Hand-over after the visit to a group of dry-mortar and cement bagging plants.

They need a floor-mounted palletizing robot arm with a fork gripper for paper sacks. Stacking by hand costs them staff and bad backs. They run and repair their machines themselves, so two of their fitters must be able to change any motor within two hours, without taking the arm apart. Together with similar plants I expect 300 robots a year.

What it handles:
- Sacks up to 50 kg, about 400 mm wide, up to 750 mm long and 90 to 160 mm thick, at 8 a minute.
- Pick-up from a conveyor with 60 mm rollers at 96 mm pitch, open between the rollers.
- 180 kg at the tool flange, gripper included, because heavier tools will follow. Their other tools fit ISO 9409-1-125-6-M10.
- Placing 2,800 mm from the robot's centre at pallet height, and 2,200 mm out on the top layer, which starts 1,400 mm above the floor.
- Work in every direction round the robot, a full turn.
- The flange stays level within 0.5°, or the stacks lean.
- A power cut must not drop a sack.

What it stands in:
- A hall full of abrasive dust.
- A floor space of 1,200 x 1,000 mm for the base and its connections, without plugs. The control cabinet stands elsewhere.
- Three-phase 400 V with 12 kW for this machine, and air at 6 bar in 10 mm tube.
- The plants' hoists lift 1,500 kg, and the robot has to go in complete.

Money: they'll pay about €35,000 with the gripper, so it should cost us no more than €24,000 to build. We are a machine builder with a machining shop. There is no budget for hard tooling on large pieces, and final assembly has two fitters.

# The design

**What a sack at full stretch asks**

The flange load of 180 kg sizes the arm, not the 50 kg sack. I place the wrist pivot 205 mm behind the flange's axis and the shoulder 255 mm ahead of the turning axis. Two links of 1,345 and 1,350 mm, opened to 164°, span 2,669 mm, so the flange reaches 255 + 2,669 + 205 = 3,129 mm. The top layer needs this margin, because there the arm must also gain height.

At full stretch the load puts 180 × 9.81 × 2.67 = 4.7 kN m on the shoulder. At the elbow it is 180 × 9.81 × 1.35 = 2.4 kN m. Each kilogram at the wrist costs the shoulder 26 N m, so the moving arm must be light.

**Keeping the flange level without a fifth motor**

A motor at the wrist pivot could level the flange. It would have to hold 180 × 9.81 × 0.205 = 362 N m all day, and it needs a reducer, a brake and cables. The price aim rules it out. Two parallelograms do the work instead: a rear link from a post on the turret to a crank at the elbow, and an upper rod from the crank to the wrist.

Their short sides are 470 and 345 mm. With the forearm 15° above level, the upper rod still has a lever of 345 × sin 26° = 151 mm, so the load pulls it with 362 / 0.151 = 2.4 kN. The rear link bows 140 mm to pass the lower arm.

**Where the elbow's drive sits**

The drive could sit at the shoulder and move the forearm through a rod. That keeps weight low, but a third set of heavy links would carry the whole elbow torque. I put the drive on the elbow axis. Motor and reducer weigh about 81 kg, which costs the shoulder 81 × 9.81 × 1.345 = 1.1 kN m with the arm level. In return no link carries the elbow's torque in normal work.

**Paying back the shoulder**

With the lower arm 60° from upright and the forearm level, the load takes 4.4 kN m. I estimate the arm's own weight at about 4 kN m more. That is beyond a 7 kN m reducer, and a larger drive would strain the 12 kW supply.

A spring balancer helps. A gas cylinder would be slimmer, but it loses pressure and the operator pays for refilling. Three nested steel springs give about 82 N/mm together. At 60° they are pressed in by 207 mm and push with 17 kN on a lever of 151 mm, which returns 2.6 kN m. At most about 6.0 kN m is then left to the drive, an estimate still to be tested.

**Four drives against their loads**

Reducers are bought cycloidal units, whose main bearings also carry the joints.
- Shoulder: 48 N m × 183 × 0.8 = 7.0 kN m, against 6.0.
- Elbow: 35 × 159 × 0.8 = 4.45 kN m, against 2.4 for the load and about 1 for the arm.
- Turret: 3,130 N m rated and 7,840 peak. The load's inertia is 180 × 3.12² = 1,750 kg m². Allowing 3,500 with the arm and the drive's own parts, a quarter turn takes 2 × √(1.57 / 2.2) = 1.7 s.
- Flange: 410 N m rated, 1,030 peak. Gripper and sack have about 20 kg m², so a quarter turn in 0.8 s at 10 rad/s² needs 200 N m.

**A full turn with cables through the middle**

A motor on the turning axis would block the cables. It stands 180 mm to the side and drives a hollow reducer through a gear pair of 28 and 116 teeth, 145:1 in all. A fixed tube of 86 mm bore carries the cables up the centre.

A fixed stop would take a slice out of the circle. A finger on the turret instead pushes a dog that slides 51 mm to either side against polyurethane rings, so the axis keeps its ±180°.

**Iron below, aluminium above**

At 300 a year, dies for pieces this large don't pay, and welded boxes would take many hours of fitting. Sand castings need only patterns and core boxes. They ask for 1.5° of draft, 3 mm of stock on machined faces, and openings that hold the cores.

Base, turret, post, crank and links are ductile iron, for stiffness at low cost. Lower arm, forearm and wrist are A356 aluminium, with general walls of 15 mm in the lower arm and 11 mm in the forearm. The pivot pins are 42CrMo4.

**Forks that fit between the rollers**

Two combs carry the sack from below. Each has ten 16 mm stainless tines at the rollers' 96 mm pitch, which leaves 10 mm to each roller.

A 63 mm cylinder pulls each comb shut with 1,680 N on 161 mm, or 270 N m. Half a sack and one press pad at the very tips need (245 + 390) × 0.21 = 133 N m. Two pads with 120 mm of stroke hold the sack down. Bistable valves and a check valve keep the forks shut when the power goes, for as long as the trapped air lasts. The fork shafts turn in sealed bearings, because of the dust.

**Lines that move with the arm**

A 36 mm harness climbs the far side of the lower arm, crosses the elbow by way of a clamp on the crank and ends at the wrist. From there an air hose and a valve cable run as a twin coil, long enough for a full turn of the flange either way.

**Built in groups, repaired in place**

The base stands on trestles while the turret is screwed to it from below. Forearm, wrist, links, balancer and the gripper's frame are built on the bench, which suits two fitters. All link and wrist pivots use one bearing size, 32008, so the operator stocks one size for them.

Every motor goes in with its gear on its shaft and comes out the same way, with the joint left whole. Its brake leaves with it, so the arm must be propped first. For this the shoulder and the elbow must each get a lock before release that holds the joint both ways, as the balancer pushes too; fitting it takes some of the two hours. Two jack screws hold the balancer's piston back while its eyes go on or off their pins.

**Check against the brief**

- Flange load 180 kg: the static torques fit the drives on the estimates above; to be tested.
- Reach: met. 3,119 mm at pallet height and about 2,500 mm on the top layer, with room for the opening forks.
- Sack size: thickness met, 75 to 185 mm; length met, the combs span 880 mm. On a 400 mm sack the pads catch only the outer 37 mm of each side, so their hold is to be tested.
- Conveyor: pitch met, 10 mm beside each tine. The open forks dip between the rollers over a width of about 880 mm; the buyer must confirm that it is clear.
- 8 sacks a minute: to be tested. Two quarter turns and two grips take about 4.6 of the 7.5 s, but at 2.5 times the turret reducer's rating. At its rated 3,130 N m they take 6.5 s; the reducer's life and the motor's heat have yet to be worked out for release.
- Full turn: met, ±180°.
- Level within 0.5°: about 0.15° estimated; to be tested.
- Power cut: not met if it lasts, as the trapped air leaks away in the end; how long the air lasts is to be tested. Before release each fork cylinder must be changed for one that a spring latches at the shut end of its stroke, and that only the air for opening frees. The model still has the cylinders without this latch, and it also lacks the locks for the shoulder and the elbow.
- Dust: to be tested. The link and wrist pivots have lip seals; the reducers must be bought with seals at their outputs. The balancer's rod and bushes have no seals in the model and must get them.
- Base: met, about 1,000 x 822 mm.
- Tool flange: met, ISO 9409-1-125-6-M10.
- Air: met, 10 mm inlet, 6 bar.
- Supply: 400 V met. The motors add up to 20.3 kW, and in a quarter turn at peak torque the turret alone reaches 7,840 N m × 1.86 rad/s = 14.6 kW. That misses the 12 kW, so the drives must limit its ramps; the draw of all axes is then to be tested.
- Mass: met, 1,170 kg estimated.
- Motor change in two hours: access is there; the time is to be tested.
- Cost: not costed, so the €24,000 is still to be shown. Passive levelling, sand castings and shared bearings serve it.

Two weak spots stay open. If the elbow drives the forearm up against its buffer at peak torque, the rear link may see up to 78 kN, and the crank, its bearings and the post then need inspection. The drive must cap its torque near this buffer, or all these parts must be proved for the load. The shoulder's buffers stop a slow overrun, but not a crash at full speed; after one they are replaced, and the cast stops, the arm's lug and the reducer are checked for damage. The buffers need more stroke, or a safe speed limit ahead of them.

design.py (build123d, millimetres) builds the pieces and their assembly, and ends with product, the parts list, where each made piece names the folder of its shop programs. Its other words: bodies: what moves as one, the first standing still; joins: how the copies of a body hold; joints: a tree, each at 0 in the pose drawn; stops: copies that meet at the end of a range; loops: pins that close a linkage; couples: gears, screws, belts and cables; followers: pushed along until they touch; springs: their two ends; cables: drawn only; order: each copy with the way it comes from, and how far; show: about six seconds of the product at work; stands: false if it is held, hung or bolted down; mounted: what a wall, door or bench holds; pushed: stays until it is moved on; yearly: how many are made in a year; spec: the ratings, loads, sizes and flows of such a product; drives: what moves each axis; tools: tool points with their payload. Part 1 of 5:

FILE: design.py
"""Four-axis palletizing robot, 180 kg, with its third drive at the elbow and a fork gripper for sacks."""

import math
from functools import cache

from build123d import *


# ---- Axes
SHOULDER = Vector(255, 0, 715)
ARM_LENGTH, ARM_ANGLE = 1345, 70
FORE_LENGTH, FORE_ANGLE = 1350, -18.5
REAR_LENGTH, REAR_ANGLE = 470, 156.5  # short sides of the rear parallelogram
FRONT_LENGTH, FRONT_ANGLE = 345, 41  # short sides of the front one
HAND_AHEAD, HAND_BELOW = 205, 187  # wrist pivot to tool face
BASE_TURN, HAND_TURN = 10, -87
SHOULDER_RANGE = (-69, 75)  # -49 to 95 degrees from upright
ELBOW_RANGE = (-72.5, 69.5)  # 164 to 22 degrees between the arms
FORE_WINDOW = (-110, 15)  # the forearm's angles above level: the tool face goes from 940 under the floor to 2220 above it, and the upper rod keeps a lever of 150 or more
OVERRUN = 1  # degrees from a limit to its buffer
BUFFER_STROKE = 2  # degrees by which the shoulder's peak torque presses a buffer in; the links stay clear of the lower arm that far


def polar(length, angle):
    """A step in the arm's upright plane."""
    return Vector(length * math.cos(math.radians(angle)), 0, length * math.sin(math.radians(angle)))


def flat(length, angle):
    """A step in a sketch."""
    return Vector(length * math.cos(math.radians(angle)), length * math.sin(math.radians(angle)), 0)


REAR, FRONT = polar(REAR_LENGTH, REAR_ANGLE), polar(FRONT_LENGTH, FRONT_ANGLE)
ELBOW = SHOULDER + polar(ARM_LENGTH, ARM_ANGLE)
WRIST = ELBOW + polar(FORE_LENGTH, FORE_ANGLE)
POST_PIVOT = SHOULDER + REAR
TOOL = WRIST + Vector(HAND_AHEAD, 0, -HAND_BELOW)

# ---- Shop sizes
STOCK, DRAFT, MOTOR_CORE, PIN_CORE = 3, 1.5, 104, 46  # on castings: machining stock, draft, and the cored holes for motors and pins
EDGE_BREAK, FREE_ARC = 0.4, 230  # on the cut edges that a hand meets; round a boss whose face runs out into a spoke or wall, over this arc
FIXTURE_D = 9  # holes for the screws that hold a large casting on the machine's table
PITCH = {3: 0.5, 4: 0.7, 5: 0.8, 6: 1, 8: 1.25, 10: 1.5, 12: 1.75, 16: 2, 20: 2.5}
CLEAR = {3: 3.4, 4: 4.5, 5: 5.5, 6: 6.6, 8: 9, 10: 11, 12: 13.5, 16: 17.5, 20: 22, 24: 25}
HEAD = {3: 5.5, 4: 7, 5: 8.5, 6: 10, 8: 13, 10: 16, 12: 18, 16: 24, 20: 30}  # ISO 4762
SOCKET = {3: 2.5, 4: 3, 5: 4, 6: 5, 8: 6, 10: 8, 12: 10, 16: 14, 20: 17}
CORD, RING_GROOVE, RING_CHAMFER = 2, (3, 1.5), 2.8  # an O-ring is squeezed 25% in a groove and 18% in a chamfer
VENT_THREAD, DRAIN = 12, (14, 1.5, 14)  # a vent's length of thread; a drain's size, pitch and length of thread
GAUGE_SEAT = (6, 6)  # reamed on both sides of axes 2 to 4; a gauge with two pins enters both at the axis' zero
SHIM = 1  # the usual thickness of a shim pack, chosen at fitting for 0.03 of preload
UP, DOWN, FAR, NEAR, AHEAD, BACK = (0, 0, 1), (0, 0, -1), (0, 1, 0), (0, -1, 0), (1, 0, 0), (-1, 0, 0)

# ---- Bought drives. A reducer's z = 0 is the seat of its case, and its output lies at +z; a motor's is its flange.
# The reducers are of the 320 C, 700 N, 500 N and 42 N classes; their pilots and bolt circles differ from supplier to supplier
HOLLOW_RV = dict(od=460, body=400, pilot=22, flange=35, length=92, face=103, carrier=340, race=360, hole=126, cranks=94, planet=34, sun=59.5,
                 case_screws=(16, 12, 430), carrier_screws=(12, 16, 300), ring=274, tap=32, lobes=59)
SHOULDER_RV = dict(od=395, body=353, pilot=20, flange=35, length=100, face=110, carrier=300, race=322, hole=58, cranks=52, planet=38, sun=13.5,
                   case_screws=(24, 12, 374), carrier_screws=(20, 16, 240), ring=196, tap=30, lobes=43)
ARM_RV = dict(od=325, body=284, pilot=20, flange=35, length=85, face=95, carrier=240, race=258, hole=58, cranks=42, planet=28, sun=13.5,
              case_screws=(24, 12, 305), carrier_screws=(18, 16, 180), ring=150, tap=30, lobes=39)
HAND_RV = dict(od=159, body=134, pilot=12, flange=20, length=50, face=57, carrier=120, race=126, hole=36, cranks=25, planet=13, sun=11.5,
               case_screws=(12, 6, 147), carrier_screws=(12, 8, 102), ring=80, tap=16, lobes=29)
BIG_SERVO = dict(side=180, spigot=114.3, nose=3.5, ring=124, circle=200, screw=12, flange=18, shaft=35, reach=79, key=(10, 8, 50), tip=12, length=410, socket=250, cap=116, cap_high=50,
                 plugs=(32, 23), seal=(35, 50, 8))
LONG_SERVO = BIG_SERVO | dict(length=485, socket=315, cap=90, cap_high=40)
SMALL_SERVO = dict(side=130, spigot=110, nose=6, circle=145, screw=8, flange=13, shaft=22, reach=55, key=(6, 6, 32), tip=6, length=250, socket=125, cap=84, cap_high=36, plugs=(23, 23), seal=(22, 35, 7))
MOTOR_GAP, SMALL_MOTOR_GAP = 45, 40  # motor flange to the reducer's seat

# ---- Base
FOOT_AT, FOOT_R, FOOT_UNDER, FOOT_TOP = 299, 112, 8, 48
ANCHOR_OUT, ANCHOR_ASIDE = 440, 62
LIFT_OUT, BASE_LIFT = 485, (20, 32)  # threads in the feet for eye bolts DIN 580 M20; the robot is craned under a cross spreader, with its lower arm upright, its forearm folded and axis 1 at 80 degrees
BELL = [(330, FOOT_UNDER), (320, 50), (273, 162), (258, 198), (255, 290)]  # radius, height
BASE_WALL, WELL_R, BASE_DECK, DECK_THICK = 15, 238, 200, 27
SIDE_BOX = (300, 800, 165)
DUCT_END, DUCT_WIDE, DUCT_TOP = -420, 444, 218
DUCT_FLANGE, DUCT_WINDOW = (12, 478, 230), ((-115, 160), (62, 150))  # the flange that the box seals on: thick, wide, top; the cables' window in y and z
BOX_DEEP, BOX_WIDE, BOX_HIGH, BOX_SHEET, BOX_MID = 126, 452, 210, 2, 118
BOX_GASKET, BOX_GAP = (9, 6), 4  # the foam is this wide and thick, and the box's rim presses it to the gap
RATING_PLATE, RATING_AT = (76, 66, 1), (-322, 168)
STOP_X, STOP_WIDE, STOP_TOP = (-410, -342), 370, 268  # the housing of axis 1's drag stop
DOG, DOG_FINGER, DOG_TOP, DOG_AT = (46, 70, 44), 44, 303, 39  # its sliding dog: thick, long and high; the finger that the turret meets; where it was left
DOG_TRAVEL, STOP_BAR, STOP_BORE, STOP_BAR_Z, STOP_RING = 51, 24, 24.5, 246, (44, 40)  # to each side, so that the axis keeps its full turn; the bright bar, its holes and its buffer rings
ZERO_LUG, ZERO_PIN = 200, (10, 326)  # the lug's angle; the pin that passes through it into the base at axis 1's zero, and its radius
TUBE_D, TUBE_SPIGOT, TUBE_BORE, TUBE_TOP, GRIP_THICK = 100, 96, 86, 420, 4
IN_TUBE = [(26, (16, -14)), (18, (-14, -16)), (10, (14, 16)), (10, (-4, 28)), (6, (-24, 8)), (3, (-4, 2))]  # the cables through axis 1: size and place

# ---- Turret
TURRET_R, TURRET_UNDER, LIP_TOP, DECK, RIM_TOP = 332, 303, 333, 402, 424
GEAR_ROOM_TOP = 380
DECK_CIRCLE, TURRET_LIFT = 263, (16, 28)  # three threads in the deck's webs for eye bolts DIN 580 M16, by which the turret is set on the base
SUN_BEARING, SUN_BEARING_LOW, PINION_BEARING, PINION_BEARING_LOW = (120, 150, 16), 366, (55, 100, 21), 382  # 61824 and 6211, with the heights of their undersides
MODULE, WHEEL_TEETH, PINION_TEETH, GEAR_LOW, GEAR_WIDE = 2.5, 116, 28, 341, 28
PEDESTAL_ANGLE, PEDESTAL_TOP = 254, 537
PEDESTAL = flat(MODULE * (WHEEL_TEETH + PINION_TEETH) / 2, PEDESTAL_ANGLE)
CHEEK_R, CHEEK_NEAR, CHEEK_FAR = 218, -55, 50
SHOULDER_SEAT = CHEEK_NEAR + MOTOR_GAP
TOWER_X, TOWER_Y, TOWER_TOP = (-290, -118), (30, 160), 640
POST_X, POST_Y, POST_FOOT = (-288, -126), (-5, 156), 46
BUFFER, BUFFER_FOOT, STOP_THICK = (80, 40, 40), 8, 45  # a buffer: long, high and wide; its steel foot; the cast stop behind it
SHOULDER_GAUGE = 65  # degrees back from the upright arm to the gauge seats of axis 2
STOP_RADIUS, STOP_IN, STOP_OUT, STOP_HIGH = 262, 200, 304, 41  # the shoulder's stops on the far side of the cheek

# ---- Arm castings: x along the link, z across the robot. Rows: x, the two edges, the two faces.
ARM_NEAR, FOOT_FAR, HEAD_FAR, ARM_PARTING, HUB_R, ARM_WALL = 95, 160, 190, 130, 188, 15
ARM_ROWS = [(0, -150, 184, 98, 157), (115, -136, 226, 98, 158), (220, -116, 230, 98, 178), (320, -88, 212, 98, 250), (435, -65, 194, 98, 292),
            (655, -69, 168, 98, 295), (945, -74, 154, 98, 295), (1015, -88, 148, 98, 288), (1075, -106, 142, 98, 218), (1135, -126, 137, 98, 189),
            (1235, -158, 138, 98, 187), (ARM_LENGTH, -178, 150, 98, 187)]  # the lower arm's rear edge is waisted to clear the rear link's eyes on both buffers
STRIKER_ANGLE, STRIKER_THICK = 145, 60  # the lug that meets the shoulder's buffers
OVAL_AT, OVAL = (715, 40), (145, 78)
FORE_NEAR, FORE_FAR, FORE_PARTING, FORE_WALL, TIP_R, TIP_HALF = -20, 86, 45, 11, 62, 60
ELBOW_MOTOR = -8
ELBOW_SEAT = ELBOW_MOTOR + MOTOR_GAP
FORE_ROWS = [(0, -170, 180, 10, 83), (150, -174, 138, 2, 83), (280, -169, 96, -40, 82), (410, -165, 66, -60, 80), (560, -160, 48, -62, 76),
             (760, -138, 35, -61, 70), (1000, -98, 36, -58, 62), (1140, -57, 44, -57, 58), (FORE_LENGTH, -57, 57, -55, 56)]  # behind the harness the forearm's top dips, to clear the wrist's motor when it hangs back on its buffer
FORE_STRIKE = Pos(250, 105) * Rot(0, 0, -17.5)  # where its underside meets the elbow's buffer
RISE_AT, RISE_LUG, RISE_POST = 444, (96, 52), (52, 76)  # the lug whose buffer meets the upper rod and ends the forearm's rise: its place, its section, and the post that leads its load to both side walls
CRANK_NEAR, CRANK_FAR, CRANK_PARTING, CRANK_PAD, CRANK_R = 198, 288, 228, 268, 88
CRANK_SPACER, CRANK_SHOULDER = (64, 22), 88  # the sleeve between the inner rings of its bearings, and the bore between their outer rings
LINK_NEAR, ROD_NEAR, EYE_WIDE, EYE_R, LINK_BOW, ROD_HALF = 100, 152, 60, 50, 140, 35
HOLDER, EYE_GAP = 70, 3  # the boss that holds a pivot pin
SPOKE_FAR, LONG_HOLDER = 251, 90  # the far face of both crank spokes, and the boss that ends the rear one, which carries the rise stop's load to the rear link
PIN_D, PIN_FLANGE, PIN_CIRCLE, CAP_D, CAP_CIRCLE, CAP_HIGH = 50, 12, 76, 98, 84, 10
SMALL_TAPER, BIG_TAPER = (40, 68, 19, 19, 14.5), (55, 100, 22.75, 21, 18)  # 32008 and 30211: bore, outside, width, inner ring, outer ring
SEAL_LAND, EYE_SEAL, CRANK_SEAL = 13, (50, 62, 7), (65, 100, 10)
RING_GRIP, BALL_GRIP = 0.04, 0.03  # the seat of a roller and of a ball bearing is this much smaller than its outer ring
AXLE_SEAT, AXLE_FLANGE, CRANK_CAP_D, CRANK_CAP_CIRCLE = 152, (220, 16), 150, 126

# ---- Wrist, from its pivot
TUB_R, TUB_LOW, TUB_TOP, CHEEK_ROUND, NOSE_R, NOSE_END = 115, -77, 20, 74, 89, -152
WRIST_MOTOR = -57
WRIST_SEAT = WRIST_MOTOR - SMALL_MOTOR_GAP
LINES, LINE_CLAMP = ((8, 7), (6, -7)), (56, 24, 24)  # the gripper's hose and cable: size, and place in a twin clamp; the clamp's width, length and height
LINE_SCREWS = [Pos(x, 0) for x in (-20, 20)]
FLANGE_D, FLANGE_CIRCLE, FLANGE_REGISTER = 160, 125, 80  # ISO 9409-1-125-6-M10

# ---- Balancer: z along the can from its rear pivot
CAN_PIVOT, CAN_Y = Vector(-340, 0, 532), 300
CAN_D, CAN_REAR, CAP_THICK = 264, 68, 20
CAN_BORE, CAN_RUN, CAN_FRONT, CAN_SPIGOT = 232, 235, 500, 3  # the piston runs in the front of the bore
CRANK_PIN_RADIUS, CRANK_PIN_ANGLE = 170, -20  # where the rod pushes the lower arm
BRACKET_Y, CAN_EYE_Y, V_HIGH, V_R, BRACKET_R, CAN_PIN_D = (70, 160), (245, 355), 256, 46, 52, 60
BRACKET_HEEL, BRACKET_NOSE, CAN_PIN_SUNK = (54, 26), 240, 130  # the foot's heel starts here and is this thick; a nose carries the pin out to the can's eye, which is centred on the thrust
PUSH_ROD_D, PISTON_BEHIND, PISTON_THICK, ROD_EYE_NECK, ROD_EYE_WIDE, ARM_PIN_D = 40, 297, 18, 40, 44, 40
BUSH_GRIP, BUSH_OVER = 0.06, 0.07  # a bronze bush is bought this much over its seat and over its bore (E8); pressed in, it closes by 0.055 and runs with 0.06 to 0.08 of play
SPRINGS, SPRING_FREE = [(224, 21, 5.9), (176, 17, 7.7), (132, 13, 10.6)], 505  # outside diameter, wire, active coils: 82 N/mm, from 7.8 to 25 kN
CAN_PIN = SHOULDER + polar(CRANK_PIN_RADIUS, CRANK_PIN_ANGLE)
CAN_SPAN = (CAN_PIN - CAN_PIVOT).length
CAN_TILT = math.degrees(math.asin((CAN_PIN - CAN_PIVOT).Z / CAN_SPAN))

# ---- Gripper, from the tool face: x along the beams, y along the combs
ADAPTER, RISER, RISER_WALL, RISER_LONG = (340, 280, 20), 40, 4, 420
BEAM_AT, BEAM_LONG, BEAM_WIDE, BEAM_HIGH, SLOT_LIP = 120, 1040, 40, 80, 4.5
BEAM_TOP = -ADAPTER[2] - RISER
CARRIER_TOP = BEAM_TOP - BEAM_HIGH
CARRIER_X, CARRIER_HALF, CARRIER_THICK, PLATE_THICK = (160, 430), 178, 12, 20
CARRIER_UNDER = CARRIER_TOP - CARRIER_THICK
FORK_AXIS, TRUNNION = Vector(270, 0, -245), Vector(400, 0, -84)
FORK_OPEN, RAM_STROKE, LEVER_LONG = 38, 160, 170  # shut, the tines lie level
TINES, TINE_PITCH, TINE_D, TINE_OUT, TINE_TOP, TINE_KNEE, TINE_LONG, TINE_BEND, TINE_RADIUS = 10, 96, 16, 57, -120, -273, 178, 70, 32
RAIL, RAIL_AT, SIDE_SHEET = (15, 20, 900), (-132, -216), (1.5, 890, 122)
FORK_ARM_AT, SHAFT_D, JOURNAL, FORK_BEARING = 182, 30, 25, (25, 47, 12)
PRESS_AT, PRESS_LONG, PRESS_OUT, PRESS_STROKE, PAD = (200, 65), 160, 12, 120, (74, 360, 18, 2)  # the pads hold sacks from 75 to 185 thick; raised, their rims pass round the cylinder's end block and stay under its port
VALVES_AT = Vector(-370, -BEAM_AT, BEAM_TOP)
LINE_POST_AT, LINE_POST_OUT, LINE_POST_HIGH, LINE_POST_SCREWS = Vector(-350, BEAM_AT, BEAM_TOP), 110, 60, (-26, 26)  # it holds the coiled lines clear of the adapter plate
CLEVIS = FORK_AXIS + polar(LEVER_LONG, 90 + FORK_OPEN)
RAM_OUT = (TRUNNION - CLEVIS).length
RAM_TILT = math.degrees(math.asin((TRUNNION - CLEVIS).Z / RAM_OUT))


# ---- Frames
def across(point, angle=0, y=0):
    """A frame on a level axis: z runs across the robot, x points along that angle."""
    return Pos(point.X, y, point.Z) * Rot(-90, 0, 0) * Rot(0, 0, -angle)


FLIP = Rot(180, 0, 0)
AT_BASE = Rot(0, 0, BASE_TURN)
AT_ARM, AT_FORE, AT_CRANK = across(SHOULDER, ARM_ANGLE), across(ELBOW, FORE_ANGLE), across(ELBOW)
AT_LINK, AT_ROD = across(POST_PIVOT, ARM_ANGLE, LINK_NEAR), across(ELBOW + FRONT, FORE_ANGLE, ROD_NEAR)
AT_WRIST, AT_HAND = Pos(WRIST), Pos(TOOL) * Rot(0, 0, HAND_TURN)
AT_CAN = Pos(CAN_PIVOT.X, CAN_Y, CAN_PIVOT.Z) * Rot(0, 90 - CAN_TILT, 0)
AT_BOX = AT_BASE * Plane((DUCT_END - BOX_GAP - BOX_DEEP, 0, BOX_MID), x_dir=FAR, z_dir=AHEAD).location
AT_SIDES = [AT_HAND, AT_HAND * Rot(0, 0, 180)]
AT_FORKS = [side * Pos(FORK_AXIS) * Rot(0, -FORK_OPEN, 0) for side in AT_SIDES]
AT_RAMS = [side * Pos(TRUNNION) * Rot(0, 90 - RAM_TILT, 0) for side in AT_SIDES]


# ---- Features that many pieces share
def facing(point, way=UP):
    """A place whose z points that way."""
    return Plane(point, x_dir=FAR if abs(way[0]) > 0.9 else AHEAD, z_dir=way).location


def spots(points, way=UP):
    return [facing(p, way) for p in points]


def around(place, count, d, start=0):
    """Places on a bolt circle."""
    return [place * Pos(flat(d / 2, start + 360 * k / count)) for k in range(count)]


def lifted(places, by):
    return [p * Pos(0, 0, by) for p in places]


def span(x, y, z):
    """A box between these limits."""
    return Solid.make_box(x[1] - x[0], y[1] - y[0], z[1] - z[0], Plane((x[0], y[0], z[0])))


def spun(points, rounds=()):
    """An outline of (radius, z) revolved about z; rounds: (corner, radius)."""
    with BuildPart() as part:
        with BuildSketch(Plane.XZ) as section:
            Polygon(*points, align=None)
            for corner, r in rounds:
                fillet(section.vertices().sort_by_distance((*points[corner], 0))[0], r)
        revolve(axis=Axis.Z)
    return part.part


def sleeve(bore, od, z0, z1):
    return spun([(bore / 2, z0), (od / 2, z0), (od / 2, z1), (bore / 2, z1)])


def lean(height):
    return abs(height) * math.tan(math.radians(DRAFT))


def drum(r, z0, parting, z1, edge=4):
    """A round boss that draws both ways from the parting."""
    return spun([(0, z0), (r - lean(parting - z0), z0), (r, parting), (r - lean(z1 - parting), z1), (0, z1)], [(1, edge), (3, edge)])


def drawn(outline, z0, parting, z1, edge=0):
    """A flat outline that draws both ways from the parting, with its edges rounded."""
    face = outline.face() if outline.face().normal_at().Z > 0 else -outline.face()
    with BuildPart() as part:
        for end in (z0, z1):
            if end != parting:
                half = Solid.extrude_taper(face, (0, 0, abs(end - parting)), DRAFT)
                add(Pos(0, 0, parting) * (half if half.center().Z * (end - parting) > 0 else half.mirror(Plane.XY)))
        if edge:
            fillet([e for f in part.faces().filter_by(Plane.XY) if abs(f.center().Z - parting) > 0.01 for e in f.edges()], edge)
    return part.part


def outline(points, r=0):
    """A polygon with round corners; r is one radius, or one for each corner."""
    with BuildSketch() as sketch:
        turn = sum(a[0] * b[1] - a[1] * b[0] for a, b in zip(points, [*points[1:], points[0]]))
        Polygon(*(points if turn > 0 else points[::-1]), align=None)
        for point, radius in zip(points, r if isinstance(r, tuple) else [r] * len(points)):
            if radius:
                fillet(sketch.vertices().sort_by_distance((*point, 0))[0], radius)
    return sketch.sketch


def disc(r):
    with BuildSketch() as sketch:
        Circle(r)
    return sketch.sketch


def oblong(x, y, r):
    return outline([(x[0], y[0]), (x[1], y[0]), (x[1], y[1]), (x[0], y[1])], r)


def centred(long, wide, r):
    return oblong((-long / 2, long / 2), (-wide / 2, wide / 2), r)


def blend(casting, r):
    """Rounds the hollow corners that the last feature has left."""
    sides, new = {}, casting.edges(Select.LAST)
    for face in casting.faces():
        for edge in face.edges():
            if edge in new:
                sides.setdefault(edge, []).append((face.normal_at(edge @ 0.5), edge % 0.5))
    fillet([edge for edge, (a, *others) in sides.items() if any(a[0].cross(a[1]).dot(b[0]) > 0.25 for b in others)], r)


def cut(places, tool):
    add([p * tool for p in places], mode=Mode.SUBTRACT)


def hole(places, d, depth, above=0):
    """Plain holes, or round faces cleared of their stock."""
    cut(places, Solid.make_cylinder(d / 2, depth + above, Plane((0, 0, -depth))))


def seat(places, d, depth, lead=1):
    """Bores with a lead-in chamfer."""
    cut(places, spun([(0, -depth), (d / 2, -depth), (d / 2, -lead), (d / 2 + lead, 0), (0, 0)]))


def faced_rim(place, r, high, arc=360):
    """The edge of a round boss that is faced so high above its parting: place, radius, and the arc about the place's x that stands free."""
    return place, r - lean(high), arc


def break_rims(rims):
    b = EDGE_BREAK
    for place, r, arc in rims:
        section = Face(Wire.make_polygon([(r - 2 * b, 0, b), (r + b, 0, -2 * b), (r + b, 0, b)]))
        cut([place * Rot(0, 0, -arc / 2)], Solid.revolve(section, arc, Axis.Z))


def break_mouths(places, d):
    r, b = d / 2, EDGE_BREAK
    cut(places, spun([(0, -2 * b), (r - b, -2 * b), (r + b + STOCK, STOCK), (0, STOCK)]))


def break_outline(plate):
    chamfer([edge for face in plate.faces().filter_by(Plane.XY) for edge in face.outer_wire().edges()], EDGE_BREAK)


def ring_groove(places, bore):
    """Face grooves for O-rings, which lie against the outer wall."""
    outer = bore + 2 * CORD
    cut(places, sleeve(outer - 2 * RING_GROOVE[0], outer, -RING_GROOVE[1], 0))


def vent(places, depth):
    """Grease outlets, tapped M8 x 1 for a taper plug."""
    hole(places, 8, VENT_THREAD)
    hole(places, 7, depth)


def drain(places, depth):
    """Grease outlets on a reducer's output side, tapped for a taper plug."""
    size, pitch, long = DRAIN
    hole(places, size, long, 1)
    hole(places, size - pitch, depth)


def gauge_seat(place):
    hole([place], *GAUGE_SEAT, 1)


def tapped(places, m, depth):
    """Blind threads, drilled three pitches deeper."""
    core, deep = round(m - PITCH[m] + 0.01, 1) / 2, depth + 3 * PITCH[m]
    cut(places, spun([(0, -deep), (core, -deep), (core, -depth), (m / 2, -depth), (m / 2, 0), (0, 0)]))


def reamed(places, d, depth):
    """Blind dowel holes, drilled a little deeper."""
    hole(places, d, depth)
    hole(places, d - 0.3, depth + 2)


def sunk(places, m, depth, above):
    """Clearance holes with a counterbore that stands above the head's seat."""
    hole(places, CLEAR[m], depth)
    hole(places, HEAD[m] + 2, 0, above)


def fixture_holes(places, depth):
    hole(places, FIXTURE_D, depth)


def bolts(place, pattern, start=0):
    count, _, d = pattern
    return around(place, count, d, start)


def eased(rows, count):
    """Rows at even steps, on curves that pass through the given ones and never overshoot them."""
    rates = [[(v - u) / (b[0] - a[0]) for u, v in zip(a, b)] for a, b in zip(rows, rows[1:])]
    slopes = [rates[0], *([2 * p * q / (p + q) if p * q > 0 else 0 for p, q in zip(a, b)] for a, b in zip(rates, rates[1:])), rates[-1]]
    out = []
    for i in range(count):
        x = rows[0][0] + (rows[-1][0] - rows[0][0]) * i / (count - 1)
        k = min(sum(r[0] <= x for r in rows), len(rows) - 1) - 1
        h = rows[k + 1][0] - rows[k][0]
        t = (x - rows[k][0]) / h
        out.append([(1 + 2 * t) * (1 - t) ** 2 * a + t * (1 - t) ** 2 * h * p + t * t * (3 - 2 * t) * b + t * t * (t - 1) * h * q
                    for a, b, p, q in zip(rows[k], rows[k + 1], slopes[k], slopes[k + 1])])
    return out


def limb(rows, parting, corner, wall=0, keep=slice(None), count=49):
    """A box section with round corners and drafted flanks, lofted along x; with a wall, the room inside it."""
    rows, sections = eased(rows, count), []
    for k, (x, *sizes) in enumerate(rows):
        a, b = rows[max(k - 1, 0)], rows[min(k + 1, count - 1)]
        y0, y1, z0, z1 = (s + way * wall * math.hypot(1, (q - p) / (b[0] - a[0])) for s, p, q, way in zip(sizes, a[1:], b[1:], (1, -1, 1, -1)))
        edges = []
        for z in (z0, z1):
            step = lean(z - parting) * 1.2
            with BuildLine() as flank:
                FilletPolyline((x, y0, parting), (x, y0 + step, z), (x, y1 - step, z), (x, y1, parting), radius=min(corner, 0.8 * abs(z - parting)))
            edges += flank.edges()
        sections.append(Wire(edges))
    return Solid.make_loft(sections[keep])


MOTOR_FACE, CASE_THREAD, BUFFER_THREAD = 286, 28, 22


def buffer_screws(places):
    return [place * Pos(way * (BUFFER[0] / 2 - 18), 0) for place in places for way in (-1, 1)]


def motor_screws(place, servo):
    return around(place, 4, servo["circle"], 45)


def drive_room(rv, gap, skirt):
    """The cored room for a reducer, in its frame, from the motor's flange to the end of the skirt."""
    floor, spigot = STOCK - rv["pilot"] - 2, MOTOR_CORE / 2
    return spun([(0, -gap - 45), (spigot - 2, -gap - 45), (spigot, -gap), (spigot, floor), (rv["body"] / 2 - STOCK, floor), (rv["body"] / 2 - STOCK, STOCK),
                 (rv["od"] / 2 + 1 - STOCK, STOCK), (rv["od"] / 2 + 1 - STOCK, skirt - 2), (rv["od"] / 2 - STOCK, skirt + 35), (0, skirt + 35)])


def drive_seats(place, rv, servo, gap, skirt):
    """The machined seats of a reducer and its motor, in the reducer's frame."""
    back = place * Pos(0, 0, -gap) * FLIP
    hole([place], rv["od"] + 2, 0, skirt + 5)
    seat([place], rv["body"], rv["pilot"] + 2, RING_CHAMFER)
    tapped(bolts(place, rv["case_screws"]), rv["case_screws"][1], CASE_THREAD)
    hole([back], MOTOR_FACE, 0, STOCK + 1)
    seat([back], servo["spigot"], gap - rv["pilot"])
    ring_groove([back], servo["ring"])
    hole(motor_screws(back, servo), servo["screw"], gap - rv["pilot"])


# ---- Base
ANCHORS = [Rot(0, 0, 45 + 90 * k) * Pos(ANCHOR_OUT, side * ANCHOR_ASIDE, FOOT_TOP - 2) for k in range(4) for side in (-1, 1)]
BASE_EYES = around(Pos(0, 0, FOOT_TOP - 2), 4, 2 * LIFT_OUT, 45)
FEET = [(x * FOOT_AT, y * FOOT_AT) for x in (-1, 1) for y in (-1, 1)]
SPOT_FACE, SPOT_MOUTHS, FOOT_RIMS = 48, lifted(ANCHORS + BASE_EYES, 2), [faced_rim(Pos(x, y) * FLIP, FOOT_R - 12, FOOT_UNDER) for x, y in FEET]
BASE_SCREWS = bolts(facing((0, 0, BASE_DECK - DECK_THICK), DOWN), HOLLOW_RV["carrier_screws"], 15)
BOX_PILLARS = spots([(DUCT_END, y, BOX_MID + z) for y in (-196, 196) for z in (-78, 78)], BACK)
EARTH_STUD = facing((DUCT_END, 20, 32), BACK)
ENTRY_SCREWS = spots([(DUCT_END, y, z) for y in (DUCT_WINDOW[0][0] - 10, sum(DUCT_WINDOW[0]) / 2, DUCT_WINDOW[0][1] + 10) for z in (DUCT_WINDOW[1][0] - 10, DUCT_WINDOW[1][1] + 10)], BACK)
CLEAT, CLEAT_BEVEL, SIDE_SCREWS = (20, 32, 150), 10, (35, 22)  # it takes the box's side screws, and its bevel clears the gasket
CLEATS = [Pos(DUCT_END, 0, BOX_MID) * Rot(turn, 0, 0) * Plane((0, BOX_SHEET - BOX_WIDE / 2, 0), x_dir=FAR, z_dir=BACK).location for turn in (0, 180)]
CLEAT_HOLES, CLEAT_TAPS = [Pos(13.5, y, CLEAT[1]) for y in (-62, 62)], spots([(0, way * SIDE_SCREWS[0], SIDE_SCREWS[1]) for way in (-1, 1)], BACK)
CLEAT_SCREWS = [cleat * place * Pos(0, 0, -CLEAT[1]) for cleat in CLEATS for place in CLEAT_HOLES]
AT_RATING = Pos(RATING_AT[0], lean(RATING_AT[1] - FOOT_UNDER) - DUCT_WIDE / 2, RATING_AT[1]) * Rot(90 - DRAFT, 0, 0)
RATING_SCREWS = [Pos(x * (RATING_PLATE[0] / 2 - 6), y * (RATING_PLATE[1] / 2 - 6)) for x in (-1, 1) for y in (-1, 1)]
DRAIN_MOUTH, DRAIN_LONG, DRAIN_WELL = facing((0, 270, BASE_DECK - 14), FAR), 150, Pos(0, 128, BASE_DECK)  # the old grease of axis 1 leaves under its reducer
STOP_MID, STOP_ROOM = sum(STOP_X) / 2, DOG_TRAVEL + DOG[1] / 2 + STOP_RING[1]
STOP_BAR_ENDS = [facing((STOP_MID, way * STOP_WIDE / 2, STOP_BAR_Z), (0, way, 0)) for way in (-1, 1)]
STOP_BAR_SCREW, BASE_ZERO = Pos(STOP_MID, STOP_WIDE / 2 - 30, STOP_TOP), Pos(flat(ZERO_PIN[1], ZERO_LUG)) * Pos(0, 0, DUCT_TOP)
BASE_FIXTURE, BOLT_FACE = around(Pos(0, 0, BASE_DECK + 6), 8, 410, 22.5), 40


@cache
def base_body():
    with BuildSketch() as plate:
        Circle(BELL[0][0] + 12)
        for angle in (45, -45):
            SlotCenterToCenter(2 * FOOT_AT * math.sqrt(2), 2 * FOOT_R, rotation=angle)
        fillet([v for v in plate.vertices() if abs(Vector(v).length - BELL[0][0] - 12) < 0.1 and abs(v.Y) > 1], 70)
    neck = BELL[-1][1]
    with BuildPart() as base:
        add(spun([(0, FOOT_UNDER), *BELL, (0, neck)], [(3, 80), (4, 80), (5, 3)]))
        add(drawn(oblong((-SIDE_BOX[0] / 2, SIDE_BOX[0] / 2), (-SIDE_BOX[1] / 2, SIDE_BOX[1] / 2), 14), FOOT_UNDER, FOOT_UNDER, SIDE_BOX[2], 6))
        blend(base, 12)
        add(drawn(oblong((DUCT_END - 20, -100), (-DUCT_WIDE / 2, DUCT_WIDE / 2), 14), FOOT_UNDER, FOOT_UNDER, DUCT_TOP, 6))
        blend(base, 12)
        add(drawn(plate.sketch, FOOT_UNDER, FOOT_UNDER, FOOT_TOP, 5))
        blend(base, 5)
        thick, wide, top = DUCT_FLANGE
        add(drawn(oblong((DUCT_END - 20, DUCT_END + thick + lean(top)), (-wide / 2, wide / 2), 9), FOOT_UNDER, FOOT_UNDER, top, 2))
        add(span((-500, DUCT_END), (-250, 250), (0, 250)), mode=Mode.SUBTRACT)
        add(drawn(oblong(STOP_X, (-STOP_WIDE / 2, STOP_WIDE / 2), 7), DUCT_TOP - 5, DUCT_TOP - 5, STOP_TOP, 3))
        floor, half = STOP_BAR_Z - DOG[2] / 2 - 2, DOG[0] / 2 + 2 + lean(STOP_TOP - STOP_BAR_Z + DOG[2] / 2)
        add(drawn(oblong((STOP_MID - half, STOP_MID + half), (-STOP_ROOM - lean(STOP_TOP - floor), STOP_ROOM + lean(STOP_TOP - floor)), 4), floor, STOP_TOP + 1, STOP_TOP + 1, 2), mode=Mode.SUBTRACT)
        add(drawn(oblong((STOP_X[0] - 2, STOP_MID), (20, 110), 4), top + 2, STOP_TOP + 2, STOP_TOP + 2), mode=Mode.SUBTRACT)
        add(drawn(oblong((-20, 20), (WELL_R + 8, DRAIN_MOUTH.position.Y + lean(30)), 6), SIDE_BOX[2] - 5, SIDE_BOX[2] - 5, BASE_DECK + 4, 3))
        add([Pos(x, y) * drawn(disc(FOOT_R - 12), -STOCK, FOOT_UNDER, FOOT_UNDER) for x, y in FEET])
        add(spun([(0, BASE_DECK + 6), (WELL_R - 3, BASE_DECK + 6), (WELL_R, neck + 1), (0, neck + 1)], [(1, 8)]), mode=Mode.SUBTRACT)
    return base.part


@cache
def base_room():
    """The core, with its prints: the bell, both side boxes, the cable duct and its window."""
    low, roof, wall = -40, BASE_DECK - DECK_THICK - STOCK, BASE_WALL
    with BuildPart() as room:
        add(drawn(oblong((DUCT_END + wall, -100), (-195, 195), 20), low, FOOT_UNDER, DUCT_TOP - wall, 8))
        add(sleeve(0, 2 * (WELL_R + wall), roof - 8, DUCT_TOP), mode=Mode.SUBTRACT)
        add(spun([(0, low), (BELL[0][0] - 20, low), (BELL[0][0] - 18, FOOT_UNDER), (BELL[1][0] - wall, 50), (BELL[2][0] - wall - 3, roof), (0, roof)], [(4, 12)]))
        add(drawn(oblong((wall - SIDE_BOX[0] / 2, SIDE_BOX[0] / 2 - wall), (wall - SIDE_BOX[1] / 2, SIDE_BOX[1] / 2 - wall), 14), low, FOOT_UNDER, SIDE_BOX[2] - wall, 8))
        extrude(Plane.YZ.offset(DUCT_END - 20) * oblong(*DUCT_WINDOW, 20), 50)
        add(drawn(disc(TUBE_SPIGOT / 2 - 4), roof - 5, roof - 5, BASE_DECK + 40))
    return room.part


def make_base():
    with BuildPart() as base:
        add(base_body())
        add(base_room(), mode=Mode.SUBTRACT)
        add(span((-500, 500), (-500, 500), (-10, 0)), mode=Mode.SUBTRACT)
        seat([Pos(0, 0, BASE_DECK + 6)], HOLLOW_RV["carrier"], 6)
        seat([Pos(0, 0, BASE_DECK)], TUBE_SPIGOT, 40)
        ring_groove([Pos(0, 0, BASE_DECK)], HOLLOW_RV["ring"])
        circle, under = HOLLOW_RV["carrier_screws"][2], BASE_DECK - DECK_THICK
        add(sleeve(circle - BOLT_FACE, circle + BOLT_FACE, under - STOCK - 1, under), mode=Mode.SUBTRACT)
        hole(BASE_SCREWS, CLEAR[16], DECK_THICK)
        fixture_holes(BASE_FIXTURE, DECK_THICK + 10)
        hole(ANCHORS, CLEAR[24], FOOT_TOP)
        hole(ANCHORS + BASE_EYES, SPOT_FACE, 0, 5)
        break_mouths(SPOT_MOUTHS, SPOT_FACE)
        break_rims(FOOT_RIMS)
        tapped(BASE_EYES, *BASE_LIFT)
        tapped(BOX_PILLARS + CLEAT_SCREWS, 6, 12)
        hole([EARTH_STUD], 8, BASE_WALL + 5)
        hole(ENTRY_SCREWS, 6, BASE_WALL + 5)
        tapped([AT_RATING * p for p in RATING_SCREWS], 3, 7)
        drain([DRAIN_MOUTH], DRAIN_LONG)
        hole([DRAIN_WELL], 10, 14)
        hole(STOP_BAR_ENDS, STOP_BORE, STOP_WIDE / 2 - STOP_ROOM + 2)
        hole([STOP_BAR_SCREW], 8, STOP_TOP - STOP_BAR_Z)
        hole([BASE_ZERO], ZERO_PIN[0], 8)
    return base.part


def dog_outline():
    """Along its bar and up."""
    (_, long, high), finger, top = DOG, DOG_FINGER / 2, DOG_TOP - STOP_BAR_Z
    side = [(long / 2, -high / 2), (long / 2, high / 2 - 4), (finger, high / 2 - 4), (finger, top)]
    return outline(side + [(-x, y) for x, y in side[::-1]], (2, 2, 8.5, 3, 3, 8.5, 2, 2))


DOG_BORE = facing((DOG[1] / 2, 0, DOG[0] / 2), AHEAD)


def make_stop_dog():
    with BuildPart() as dog:
        extrude(dog_outline(), DOG[0])
        hole([DOG_BORE], STOP_BORE, DOG[1])
    return dog.part


def make_stop_bar():
    r, end = STOP_BAR / 2, STOP_WIDE / 2 - 2
    return spun([(0, -end), (r - 1.5, -end), (r, 1.5 - end), (r, end - 1.5), (r - 1.5, end), (0, end)])


def make_rating_plate():
    long, high, thick = RATING_PLATE
    with BuildPart() as plate:
        extrude(centred(long, high, 3), thick)
        hole(lifted(RATING_SCREWS, thick), CLEAR[3], thick)
    return plate.part


def cleat_section():
    wide, high, _ = CLEAT
    return [(CLEAT_BEVEL, 0), (wide, 0), (wide, high), (0, high), (0, CLEAT_BEVEL)]


def make_box_cleat():
    with BuildPart() as cleat:
        extrude(Plane.XZ * outline(cleat_section()), CLEAT[2] / 2, both=True)
        hole(CLEAT_HOLES, CLEAR[6], CLEAT[1])
        tapped(CLEAT_TAPS, 6, 11)
    return cleat.part


def make_cable_grip():
    with BuildPart() as grip:
        extrude(disc(TUBE_BORE / 2 + 1), GRIP_THICK)
        for d, (x, y) in IN_TUBE:
            hole([Pos(x, y, GRIP_THICK)], d, GRIP_THICK)
    return grip.part


def make_cable_tube():
    bore, spigot, r, low, top = TUBE_BORE / 2, TUBE_SPIGOT / 2 + 0.035, TUBE_D / 2, -DECK_THICK, TUBE_TOP - BASE_DECK
    return spun([(bore + 1.5, low), (spigot - 1, low), (spigot, low + 2), (spigot, 0), (r, 0), (r, top - 5), (r - 2, top), (bore + 1.5, top), (bore, top - 1.5), (bore, low + 1.5)])


# ---- Turret
AT_TURRET_RV, AT_SHOULDER_RV = Pos(0, 0, TURRET_UNDER) * FLIP, across(SHOULDER, 0, SHOULDER_SEAT)
AT_TURRET_MOTOR = Pos(PEDESTAL.X, PEDESTAL.Y, PEDESTAL_TOP) * FLIP * Rot(0, 0, 90)
TURRET_CASE_TURN = 5
STOP_FACE = STRIKER_THICK / 2 + BUFFER[1]
STOPS = [(ARM_ANGLE - STRIKER_ANGLE - limit + way * OVERRUN, way) for limit, way in zip(SHOULDER_RANGE, (1, -1))]  # the striker's angle, and the side that its stop is on
STOP_SEATS = [across(SHOULDER, angle) * facing((STOP_RADIUS, -way * STOP_FACE, CHEEK_FAR + STOP_HIGH / 2), (0, way, 0)) for angle, way in STOPS]
POST_SCREWS = [(x, y) for x in (-240, -148) for y in (14, 132)]
POST_DOWELS = [(-194, 132), (-270, 14)]
BRACKET_SCREWS = [(y, CAN_PIVOT.Z + z) for y in (BRACKET_Y[0] + 22, BRACKET_Y[1] - 22) for z in (-92, 92)]
BRACKET_DOWELS = spots([(TOWER_X[0], sum(BRACKET_Y) / 2, CAN_PIVOT.Z + z) for z in (-58, 58)], BACK)
DECK_CLAMPS = [Pos(x, y, DECK) * Rot(0, 0, heading - 90) for x, y, heading in ((48, 166, 12), (222, 194, 25))]  # they hold the harness between the arm's striker and the can
AT_TURRET_BREAKOUT = Pos(-135, -42, DECK + 4)
BREAKOUT_SCREWS = [Pos(x, 0, 0) for x in (-34, 34)]
TURRET_NIPPLE, TURRET_VENT = Pos(-40, 150, DECK), Pos(80, -80, DECK)
PEDESTAL_R, PLUG_HIGH, PLUG_ANGLE = 80, 38, -40
PEDESTAL_VENT = Pos(PEDESTAL) * Rot(0, 0, PLUG_ANGLE) * facing((PEDESTAL_R - lean(PLUG_HIGH + 5), 0, DECK + PLUG_HIGH), AHEAD)  # it lets spent grease out of the pinion's well
GREASE_PORTS = [Pos(x, y, -MOTOR_GAP) * FLIP for x, y in ((0, -128), (-60, 113))]  # inlet and outlet beside an arm's motor
SHOULDER_NIPPLE, SHOULDER_VENT = (AT_SHOULDER_RV * port for port in GREASE_PORTS)
SUN_SEAT, PINION_SEAT = Pos(0, 0, SUN_BEARING_LOW) * FLIP, Pos(PEDESTAL) * Pos(0, 0, PINION_BEARING_LOW + PINION_BEARING[2] + 3)
TUBE_SEAL, TUBE_SEAL_SEAT, TURRET_PARTING = (TUBE_D, 120, 12), SUN_SEAT * Pos(0, 0, -SUN_BEARING[2] - 2), LIP_TOP - 10
SUN_RELIEF, PINION_SEAT_DEEP, PINION_CORE = 140, PINION_BEARING[2] + 8, PINION_BEARING[1] - 4
TURRET_ZERO, CHEEK_ZERO = Pos(flat(ZERO_PIN[1], ZERO_LUG)) * Pos(0, 0, LIP_TOP + 6), across(SHOULDER, 90 + SHOULDER_GAUGE) * facing((CHEEK_R, 0, CHEEK_FAR - 16), AHEAD)
GATE_PAD = 190  # where the iron runs in
DECK_FIXTURE = [Pos(flat(DECK_CIRCLE, angle)) * Pos(0, 0, DECK) for angle in (28, 65, 95, 125, 188, 215, 305, 328)]
TURRET_EYES = [Pos(flat(DECK_CIRCLE, angle)) * Pos(0, 0, DECK) for angle in (50, 200, 320)]


def stop_outline(angle, way, inner):
    """In a sketch seen from the near side."""
    face, back = way * STOP_FACE, way * (STOP_FACE + STOP_THICK)
    return Pos(SHOULDER.X, SHOULDER.Z) * Rot(0, 0, angle) * outline([(inner, face), (STOP_OUT, face), (STOP_OUT, back), (inner, back)], (6, 6, 25, 6))


@cache
def turret_body():
    sx, sz, parting = SHOULDER.X, SHOULDER.Z, TURRET_PARTING
    with BuildSketch() as cheek:  # seen from the near side
        with Locations(Pos(sx, sz) * Rot(0, 0, -90)):
            Circle(CHEEK_R)
        add(outline([(72, DECK - 10), (292, DECK - 10), (292, DECK + 12), (sx + 165, sz - 135), (72, sz)]))
        add([stop_outline(*stop, CHEEK_R - 60) for stop in STOPS])
    with BuildSketch() as rim:
        with BuildLine():
            CenterArc((0, 0), TURRET_R - 20, 212, 128)
        trace(line_width=22)
    with BuildPart() as turret:
        add(spun([(0, TURRET_UNDER - STOCK), (231, TURRET_UNDER - STOCK), (233, TURRET_UNDER + 2), (TURRET_R - 1, TURRET_UNDER + 2), (TURRET_R, parting),
                  (TURRET_R - 14, LIP_TOP + 4), (TURRET_R - 16, DECK), (0, DECK)], [(5, 10), (6, 5)]))
        add(drawn(rim.sketch, parting, parting, RIM_TOP))
        add(drawn(oblong((-GATE_PAD / 2, GATE_PAD / 2), (300, TURRET_R + 1), 4), TURRET_UNDER + 1, parting, parting + 4))
        add(Rot(0, 0, ZERO_LUG) * drawn(oblong((302, TURRET_R + 6), (-19, 19), 6), DUCT_TOP + 12, parting, TURRET_ZERO.position.Z))
        add(drawn(oblong((294, 24 - STOP_MID), (-DOG_FINGER / 2, DOG_FINGER / 2), 6), STOP_TOP + 6, parting, LIP_TOP))  # it drags the stop's dog
        extrude(Plane.XZ.offset(-CHEEK_FAR) * cheek.sketch, CHEEK_FAR - CHEEK_NEAR + STOCK)
        blend(turret, 8)
        for stop in STOPS:
            extrude(Plane.XZ.offset(-CHEEK_FAR) * stop_outline(*stop, STOP_IN), STOP_HIGH, dir=FAR)
        for x in (110, 258):  # buttresses under the shoulder motor
            extrude(Plane.YZ.offset(x) * outline([(-20, DECK - 5), (-135, DECK - 5), (-131, 520), (-20, 580)], (0, 0, 20, 0)), 22)
        add(Pos(PEDESTAL) * drawn(disc(PEDESTAL_R), DECK - 5, DECK - 5, PEDESTAL_TOP - 15))
        blend(turret, 12)
        add(Pos(PEDESTAL) * drawn(oblong((-93, 93), (-93, 93), 16), PEDESTAL_TOP - 26, PEDESTAL_TOP - 26, PEDESTAL_TOP + STOCK))
        blend(turret, 12)
        extrude(Plane.XY.offset(DECK - 8) * oblong((TOWER_X[0] - STOCK, TOWER_X[1]), TOWER_Y, 8), TOWER_TOP - DECK)
        blend(turret, 8)
        extrude(Plane.XY.offset(TOWER_TOP - 34) * oblong((TOWER_X[0] - STOCK - 1, TOWER_X[1] + 2), (POST_Y[0], TOWER_Y[1] + 2), 6), 34 + STOCK)
        for x in (-246, -218, -176):  # gussets under the post
            extrude(Plane.YZ.offset(x) * outline([(TOWER_Y[0] + 2, TOWER_TOP - 30), (POST_Y[0] + 2, TOWER_TOP - 30), (TOWER_Y[0] + 2, TOWER_TOP - 85)]), 12)
        add(AT_TURRET_BREAKOUT * drawn(oblong((-48, 48), (-36, 36), 8), -8, -8, 0))
    return turret.part

@cache
def turret_room():
    """The cores, with their prints: gear room from below, the pinion's well, the shoulder's room, two pockets from the far side."""
    rv, low = HOLLOW_RV, TURRET_UNDER - 40
    pilot, bore, boss, well = rv["body"] / 2 - STOCK, SUN_BEARING[1] / 2 - STOCK, SUN_BEARING[1] / 2 + 13, PINION_SEAT.position.Z
    with BuildSketch() as hollow:
        add(outline([(94, DECK + 20), (274, DECK + 20), (384, 570), (94, 660)]))
        with Locations((SHOULDER.X, SHOULDER.Z)):
            Circle(CHEEK_R - 8, mode=Mode.SUBTRACT)
        fillet(hollow.vertices(), 9)
    with BuildPart() as room:
        add(spun([(0, low), (pilot - 1.5, low), (pilot, TURRET_PARTING), (pilot - 1.5, GEAR_ROOM_TOP), (boss + 4, GEAR_ROOM_TOP), (boss, SUN_BEARING_LOW), (bore, SUN_BEARING_LOW),
                  (bore - 0.5, GEAR_ROOM_TOP - 1), (54, GEAR_ROOM_TOP - 1), (52.5, DECK + 30), (0, DECK + 30)], [(3, 8), (4, 5)]))
        add(Pos(PEDESTAL) * spun([(0, GEAR_LOW - 6), (PINION_CORE / 2, GEAR_LOW - 6), (PINION_CORE / 2, well - 4), (54, well + 8), (54, PEDESTAL_TOP), (53, PEDESTAL_TOP + 40), (0, PEDESTAL_TOP + 40)]))
        add(AT_SHOULDER_RV * drive_room(SHOULDER_RV, MOTOR_GAP, CHEEK_FAR - SHOULDER_SEAT))
        extrude(Plane.XZ.offset(-CHEEK_FAR - 30) * hollow.sketch, 115)
        extrude(Plane.XZ.offset(-TOWER_Y[1] - 30) * oblong((TOWER_X[0] + 40, TOWER_X[1] - 22), (DECK + 14, TOWER_TOP - 36), 10), 138)
    return room.part


@cache
def turret_pockets():
    return [Rot(0, 0, 5 + 30 * k) * drawn(oblong((236, 290), (-53, 53), 10), TURRET_UNDER - 30, TURRET_PARTING, GEAR_ROOM_TOP) for k in range(12)]


def make_turret():
    rv = HOLLOW_RV
    pedestal = Pos(PEDESTAL.X, PEDESTAL.Y, PEDESTAL_TOP)
    with BuildPart() as turret:
        add(turret_body())
        add([turret_room(), *turret_pockets()], mode=Mode.SUBTRACT)
        hole([AT_TURRET_RV], 470, 0, STOCK + 1)
        seat([AT_TURRET_RV], rv["body"], rv["pilot"] + 2, RING_CHAMFER)
        tapped(bolts(AT_TURRET_RV, rv["case_screws"], TURRET_CASE_TURN), 12, 23)
        seat([SUN_SEAT], *SUN_BEARING[1:])
        hole([TUBE_SEAL_SEAT], SUN_RELIEF, 0, 3)
        seat([TUBE_SEAL_SEAT], TUBE_SEAL[1], TUBE_SEAL[2])
        hole([PINION_SEAT], PINION_BEARING[1], PINION_SEAT_DEEP, 8)
        hole([TURRET_ZERO], ZERO_PIN[0], TURRET_ZERO.position.Z - DUCT_TOP)
        gauge_seat(CHEEK_ZERO)
        hole([TURRET_NIPPLE], 6, 25)
        vent([TURRET_VENT, PEDESTAL_VENT], 27)
        fixture_holes(DECK_FIXTURE, 30)
        add(pedestal * span((-95, 95), (-95, 95), (0, 10)), mode=Mode.SUBTRACT)
        seat([pedestal], BIG_SERVO["spigot"], 8)
        ring_groove([pedestal], BIG_SERVO["ring"])
        hole(motor_screws(pedestal, BIG_SERVO), 12, 28)
        drive_seats(AT_SHOULDER_RV, SHOULDER_RV, LONG_SERVO, MOTOR_GAP, CHEEK_FAR - SHOULDER_SEAT)
        hole([SHOULDER_NIPPLE], 6, 25)
        vent([SHOULDER_VENT], 25)
        tapped(buffer_screws(STOP_SEATS), 8, BUFFER_THREAD)
        add(span((-320, -110), (-10, 170), (TOWER_TOP, TOWER_TOP + 10)), mode=Mode.SUBTRACT)
        tapped(spots([(x, y, TOWER_TOP) for x, y in POST_SCREWS]), 12, 22)
        hole(spots([(x, y, TOWER_TOP) for x, y in POST_DOWELS]), 10, 17)
        extrude(Plane.XZ.offset(-TOWER_Y[1] - 5) * oblong((-330, TOWER_X[0]), (DECK + 0.5, TOWER_TOP + 20), 10), TOWER_Y[1] + 7 - BRACKET_HEEL[0], mode=Mode.SUBTRACT)
        tapped(spots([(TOWER_X[0], y, z) for y, z in BRACKET_SCREWS], BACK), 16, 28)
        hole(BRACKET_DOWELS, 10, 17)
        tapped(clamp_screws([AT_TURRET_BREAKOUT, *DECK_CLAMPS]), 6, 12)
        tapped(TURRET_EYES, *TURRET_LIFT)
    return turret.part


# ---- Pivots: a flanged pin goes through its holder into the link's eye
def holder_seats(place, thick=HOLDER):
    """The pin's bore and the threads for its flange; place lies on the holder's outer face."""
    seat([place], PIN_D, thick + 1)
    tapped(around(place, 4, PIN_CIRCLE, 45), 8, 18)


def eye_seats(place):
    """Seats for two bearings and a seal, and threads for the cap; place lies on the cap's side."""
    seat([place], SMALL_TAPER[1] - RING_GRIP, EYE_WIDE - SEAL_LAND)
    seat([place * Pos(0, 0, -EYE_WIDE) * FLIP], EYE_SEAL[1], EYE_SEAL[2] + 1)
    tapped(around(place, 4, CAP_CIRCLE, 45), 6, 14)


def cored(at, d, z0, parting, z1):
    """A round core with a print at each end."""
    return Pos(at) * drum(d / 2, z0 - 25, parting, z1 + 25, 2)


# ---- Post: z runs across the robot from its pivot
POST_NEAR, POST_FAR = LINK_NEAR - EYE_GAP - HOLDER, LINK_NEAR - EYE_GAP
POST_PARTING, POST_SOLE, POST_SCREW_SEAT, POST_LEDGES = POST_NEAR + 32, POST_PIVOT.Z - TOWER_TOP, 42, (26, 118)


def on_post(points, up):
    return spots([(x - POST_PIVOT.X, POST_SOLE - up, y) for x, y in points], NEAR)


@cache
def post_body():
    x0, x1 = (x - POST_PIVOT.X for x in POST_X)
    sole, near = POST_SOLE, POST_NEAR + 5
    with BuildPart() as post:
        add(drum(EYE_R + 3, POST_NEAR - STOCK, POST_PARTING, POST_FAR + STOCK, 2))
        add(drawn(outline([(x0 + 6, sole - 30), (-47, -14), (40, -14), (26, sole - 95), (x1 - 6, sole - 30)], (0, 0, 0, 120, 0)), near, POST_PARTING, near + 40, 5))
        blend(post, 8)
        add(drawn(oblong((x0, x1), (sole - POST_FOOT, sole + STOCK + 1), 8), POST_Y[0], POST_PARTING, POST_Y[1], 4))
        blend(post, 8)
        add(drawn(outline([(-8, 62), (-2, sole - 62), (-62, sole - 62)], 7), near - 2, near - 2, near + 24, 3), mode=Mode.SUBTRACT)
    return post.part


def post_core():
    return cored((0, 0), PIN_CORE, POST_NEAR, POST_PARTING, POST_FAR)


POST_RIMS = [faced_rim(Pos(0, 0, POST_NEAR) * FLIP * Rot(0, 0, 75), EYE_R + 3, POST_PARTING - POST_NEAR, FREE_ARC), faced_rim(Pos(0, 0, POST_FAR), EYE_R + 3, POST_FAR - POST_PARTING)]


def make_post():
    with BuildPart() as post:
        add(post_body())
        add(post_core(), mode=Mode.SUBTRACT)
        hole([Pos(0, 0, POST_NEAR) * FLIP, Pos(0, 0, POST_FAR)], 2 * EYE_R + 10, 0, STOCK + 1)
        break_rims(POST_RIMS)
        holder_seats(Pos(0, 0, POST_NEAR) * FLIP)
        add(span((-200, 100), (POST_SOLE, POST_SOLE + 10), (-20, 180)), mode=Mode.SUBTRACT)
        hole(on_post(POST_SCREWS, POST_SCREW_SEAT), CLEAR[12], POST_SCREW_SEAT)
        for z in ((POST_Y[0], POST_LEDGES[0]), (POST_LEDGES[1], POST_Y[1])):
            add(span((-200, 100), (POST_SOLE - POST_SCREW_SEAT - 20, POST_SOLE - POST_SCREW_SEAT), z), mode=Mode.SUBTRACT)
        reamed([p * FLIP for p in on_post(POST_DOWELS, 0)], 10, 17)
    return post.part


# ---- Lower arm
ARM_PIN = flat(CRANK_PIN_RADIUS, ARM_ANGLE - CRANK_PIN_ANGLE)
ARM_PIN_SEAT, ARM_PIN_SUNK, ARM_PIN_SHANK, ARM_PIN_BOSS = CAN_Y - ROD_EYE_WIDE / 2 - 6, 90, 50, 48
FOOT_SEAT, HEAD_SEAT, FOOT_POCKET = SHOULDER_SEAT + SHOULDER_RV["face"], ELBOW_SEAT + ARM_RV["face"], 140
ARM_FLOORS = [Pos(0, 0, FOOT_SEAT) * FLIP, Pos(ARM_LENGTH, 0, HEAD_SEAT) * FLIP]
STRIKER_NEAR = CHEEK_FAR + 4
ELBOW_STOP, ELBOW_STOP_NEAR = Pos(ARM_LENGTH, 0) * Rot(0, 0, ARM_ANGLE - FORE_ANGLE + ELBOW_RANGE[1] + OVERRUN) * FORE_STRIKE * Pos(0, BUFFER[1]), 36
ELBOW_STOP_SEAT = ELBOW_STOP * Pos(0, 0, ARM_PARTING - 20) * Rot(90 + DRAFT, 0, 0) * Pos(0, -50)
FOOT_TURN, WASHER = 99, (17, 30, 3)
FOOT_SCREWS = bolts(Pos(0, 0, FOOT_POCKET), SHOULDER_RV["carrier_screws"], FOOT_TURN)[1:-1]  # the pin's boss covers two of the carrier's threads
FOOT_MOUTHS = lifted(FOOT_SCREWS[1:-1], FOOT_FAR - FOOT_POCKET)  # the counterbores that lie clear of the boss
ARM_PIN_RIM = faced_rim(Pos(ARM_PIN.X, ARM_PIN.Y, ARM_PIN_SEAT) * Rot(0, 0, 180), ARM_PIN_BOSS, ARM_PIN_SEAT - ARM_PARTING, FREE_ARC)
FOOT_HOLLOW, FOOT_DRAIN, HEAD_DRAIN, AXLE_RING = 88, Pos(0, 0, 132), Pos(ARM_LENGTH, 0, AXLE_SEAT), 40  # the hollow within the screws, and the grease outlets of axes 2 and 3
ARM_ZEROS = [Rot(0, 0, -SHOULDER_GAUGE) * facing((HUB_R + 2, 0, ARM_NEAR + 18), AHEAD), facing((ARM_LENGTH + HUB_R, 0, ARM_NEAR + 18), AHEAD)]
HEAD_SCREWS = bolts(Pos(ARM_LENGTH, 0, AXLE_SEAT), ARM_RV["carrier_screws"])
ARM_CLAMPS = [Pos(x, -8, 298) * Rot(0, 0, 90) for x in (520, 900)]
ARM_FIXTURE = [Pos(flat(170, angle)) * Pos(0, 0, ARM_NEAR) * FLIP for angle in (130, 215, 290)] + around(Pos(ARM_LENGTH, 0, ARM_NEAR) * FLIP, 4, 270)
ARM_WINDOWS = [(OVAL_AT, OVAL), ((500, 95), (110, 70)), ((885, 82), (110, 70))]


def clamp_pad(place, deep):
    return place * drawn(oblong((-48, 48), (-22, 22), 8), -deep, -deep, 0)


def clamp_screws(places):
    return [place * p for place in places for p in BREAKOUT_SCREWS]


def window(at, size, z0, parting, z1):
    (x, y), (long, wide) = at, size
    return drawn(oblong((x - long / 2, x + long / 2), (y - wide / 2, y + wide / 2), wide / 2 - 1), z0, parting, z1)


def crank_relief(wall=0):
    """Room for the crank's rear spoke when the arm lies on its forward buffer."""
    place = Pos(ARM_LENGTH, 0) * Rot(0, 0, ARM_ANGLE - SHOULDER_RANGE[1] - OVERRUN - BUFFER_STROKE - REAR_ANGLE)
    return place * drawn(outline([(200, -57 - wall), (520, -39 - wall), (520, 120), (200, 120)], 12), CRANK_NEAR - 2 - wall, 320, 320, 8)


def rod_relief():
    """Room for the upper rod when the forearm hangs back."""
    points = [flat(10, 43), *[flat(260, angle) for angle in (-42, 0, 43, 86, 128)]]
    return Pos(ARM_LENGTH, 0) * drawn(outline([(p.X, p.Y) for p in points]), ROD_NEAR + 5, HEAD_FAR + 10, HEAD_FAR + 10)


def buttress():
    """The boss of the balancer's pin, and the wall that leads its thrust into the limb; their root is rounded on a copy of the far face."""
    (x, y, _), r, top, root = ARM_PIN, ARM_PIN_BOSS, ARM_PIN_SEAT + STOCK, 14
    face = [(row[0], max(row[4], FOOT_FAR) - 1) for row in eased(ARM_ROWS, 49)[:20]]

    def plan(over):
        with BuildSketch() as sketch:
            with Locations((x, y)):
                Circle(r + over)
            add(outline([(x, y - 24 - over), (x + 400 + over, y - 44 - over), (x + 400 + over, y + 2 + over), (x, y + 36 + over)], (0, 10, 10, 0)))
            fillet([v for v in sketch.vertices() if x < v.X < x + r + over], 50 - over)
        return sketch.sketch

    with BuildPart() as wall:
        with BuildSketch(Plane.XZ):
            with BuildLine():
                Spline((-100, face[0][1]), (-50, face[0][1]), *face)
                Polyline(face[-1], (face[-1][0], ARM_PARTING), (-100, ARM_PARTING), (-100, face[0][1]))
            make_face()
        extrude(amount=300, both=True)
        add(drawn(plan(0), ARM_PARTING, ARM_PARTING, top + 60))
        blend(wall, root)
        add(drawn(plan(root - 4), ARM_PARTING, ARM_PARTING, top + 60), mode=Mode.INTERSECT)
        extrude(Plane.XZ * outline([(-100, top), (x + r + 6, top), (x + 430, top - 16), (x + 430, top + 70), (-100, top + 70)]), 300, both=True, mode=Mode.SUBTRACT)
    return wall.part
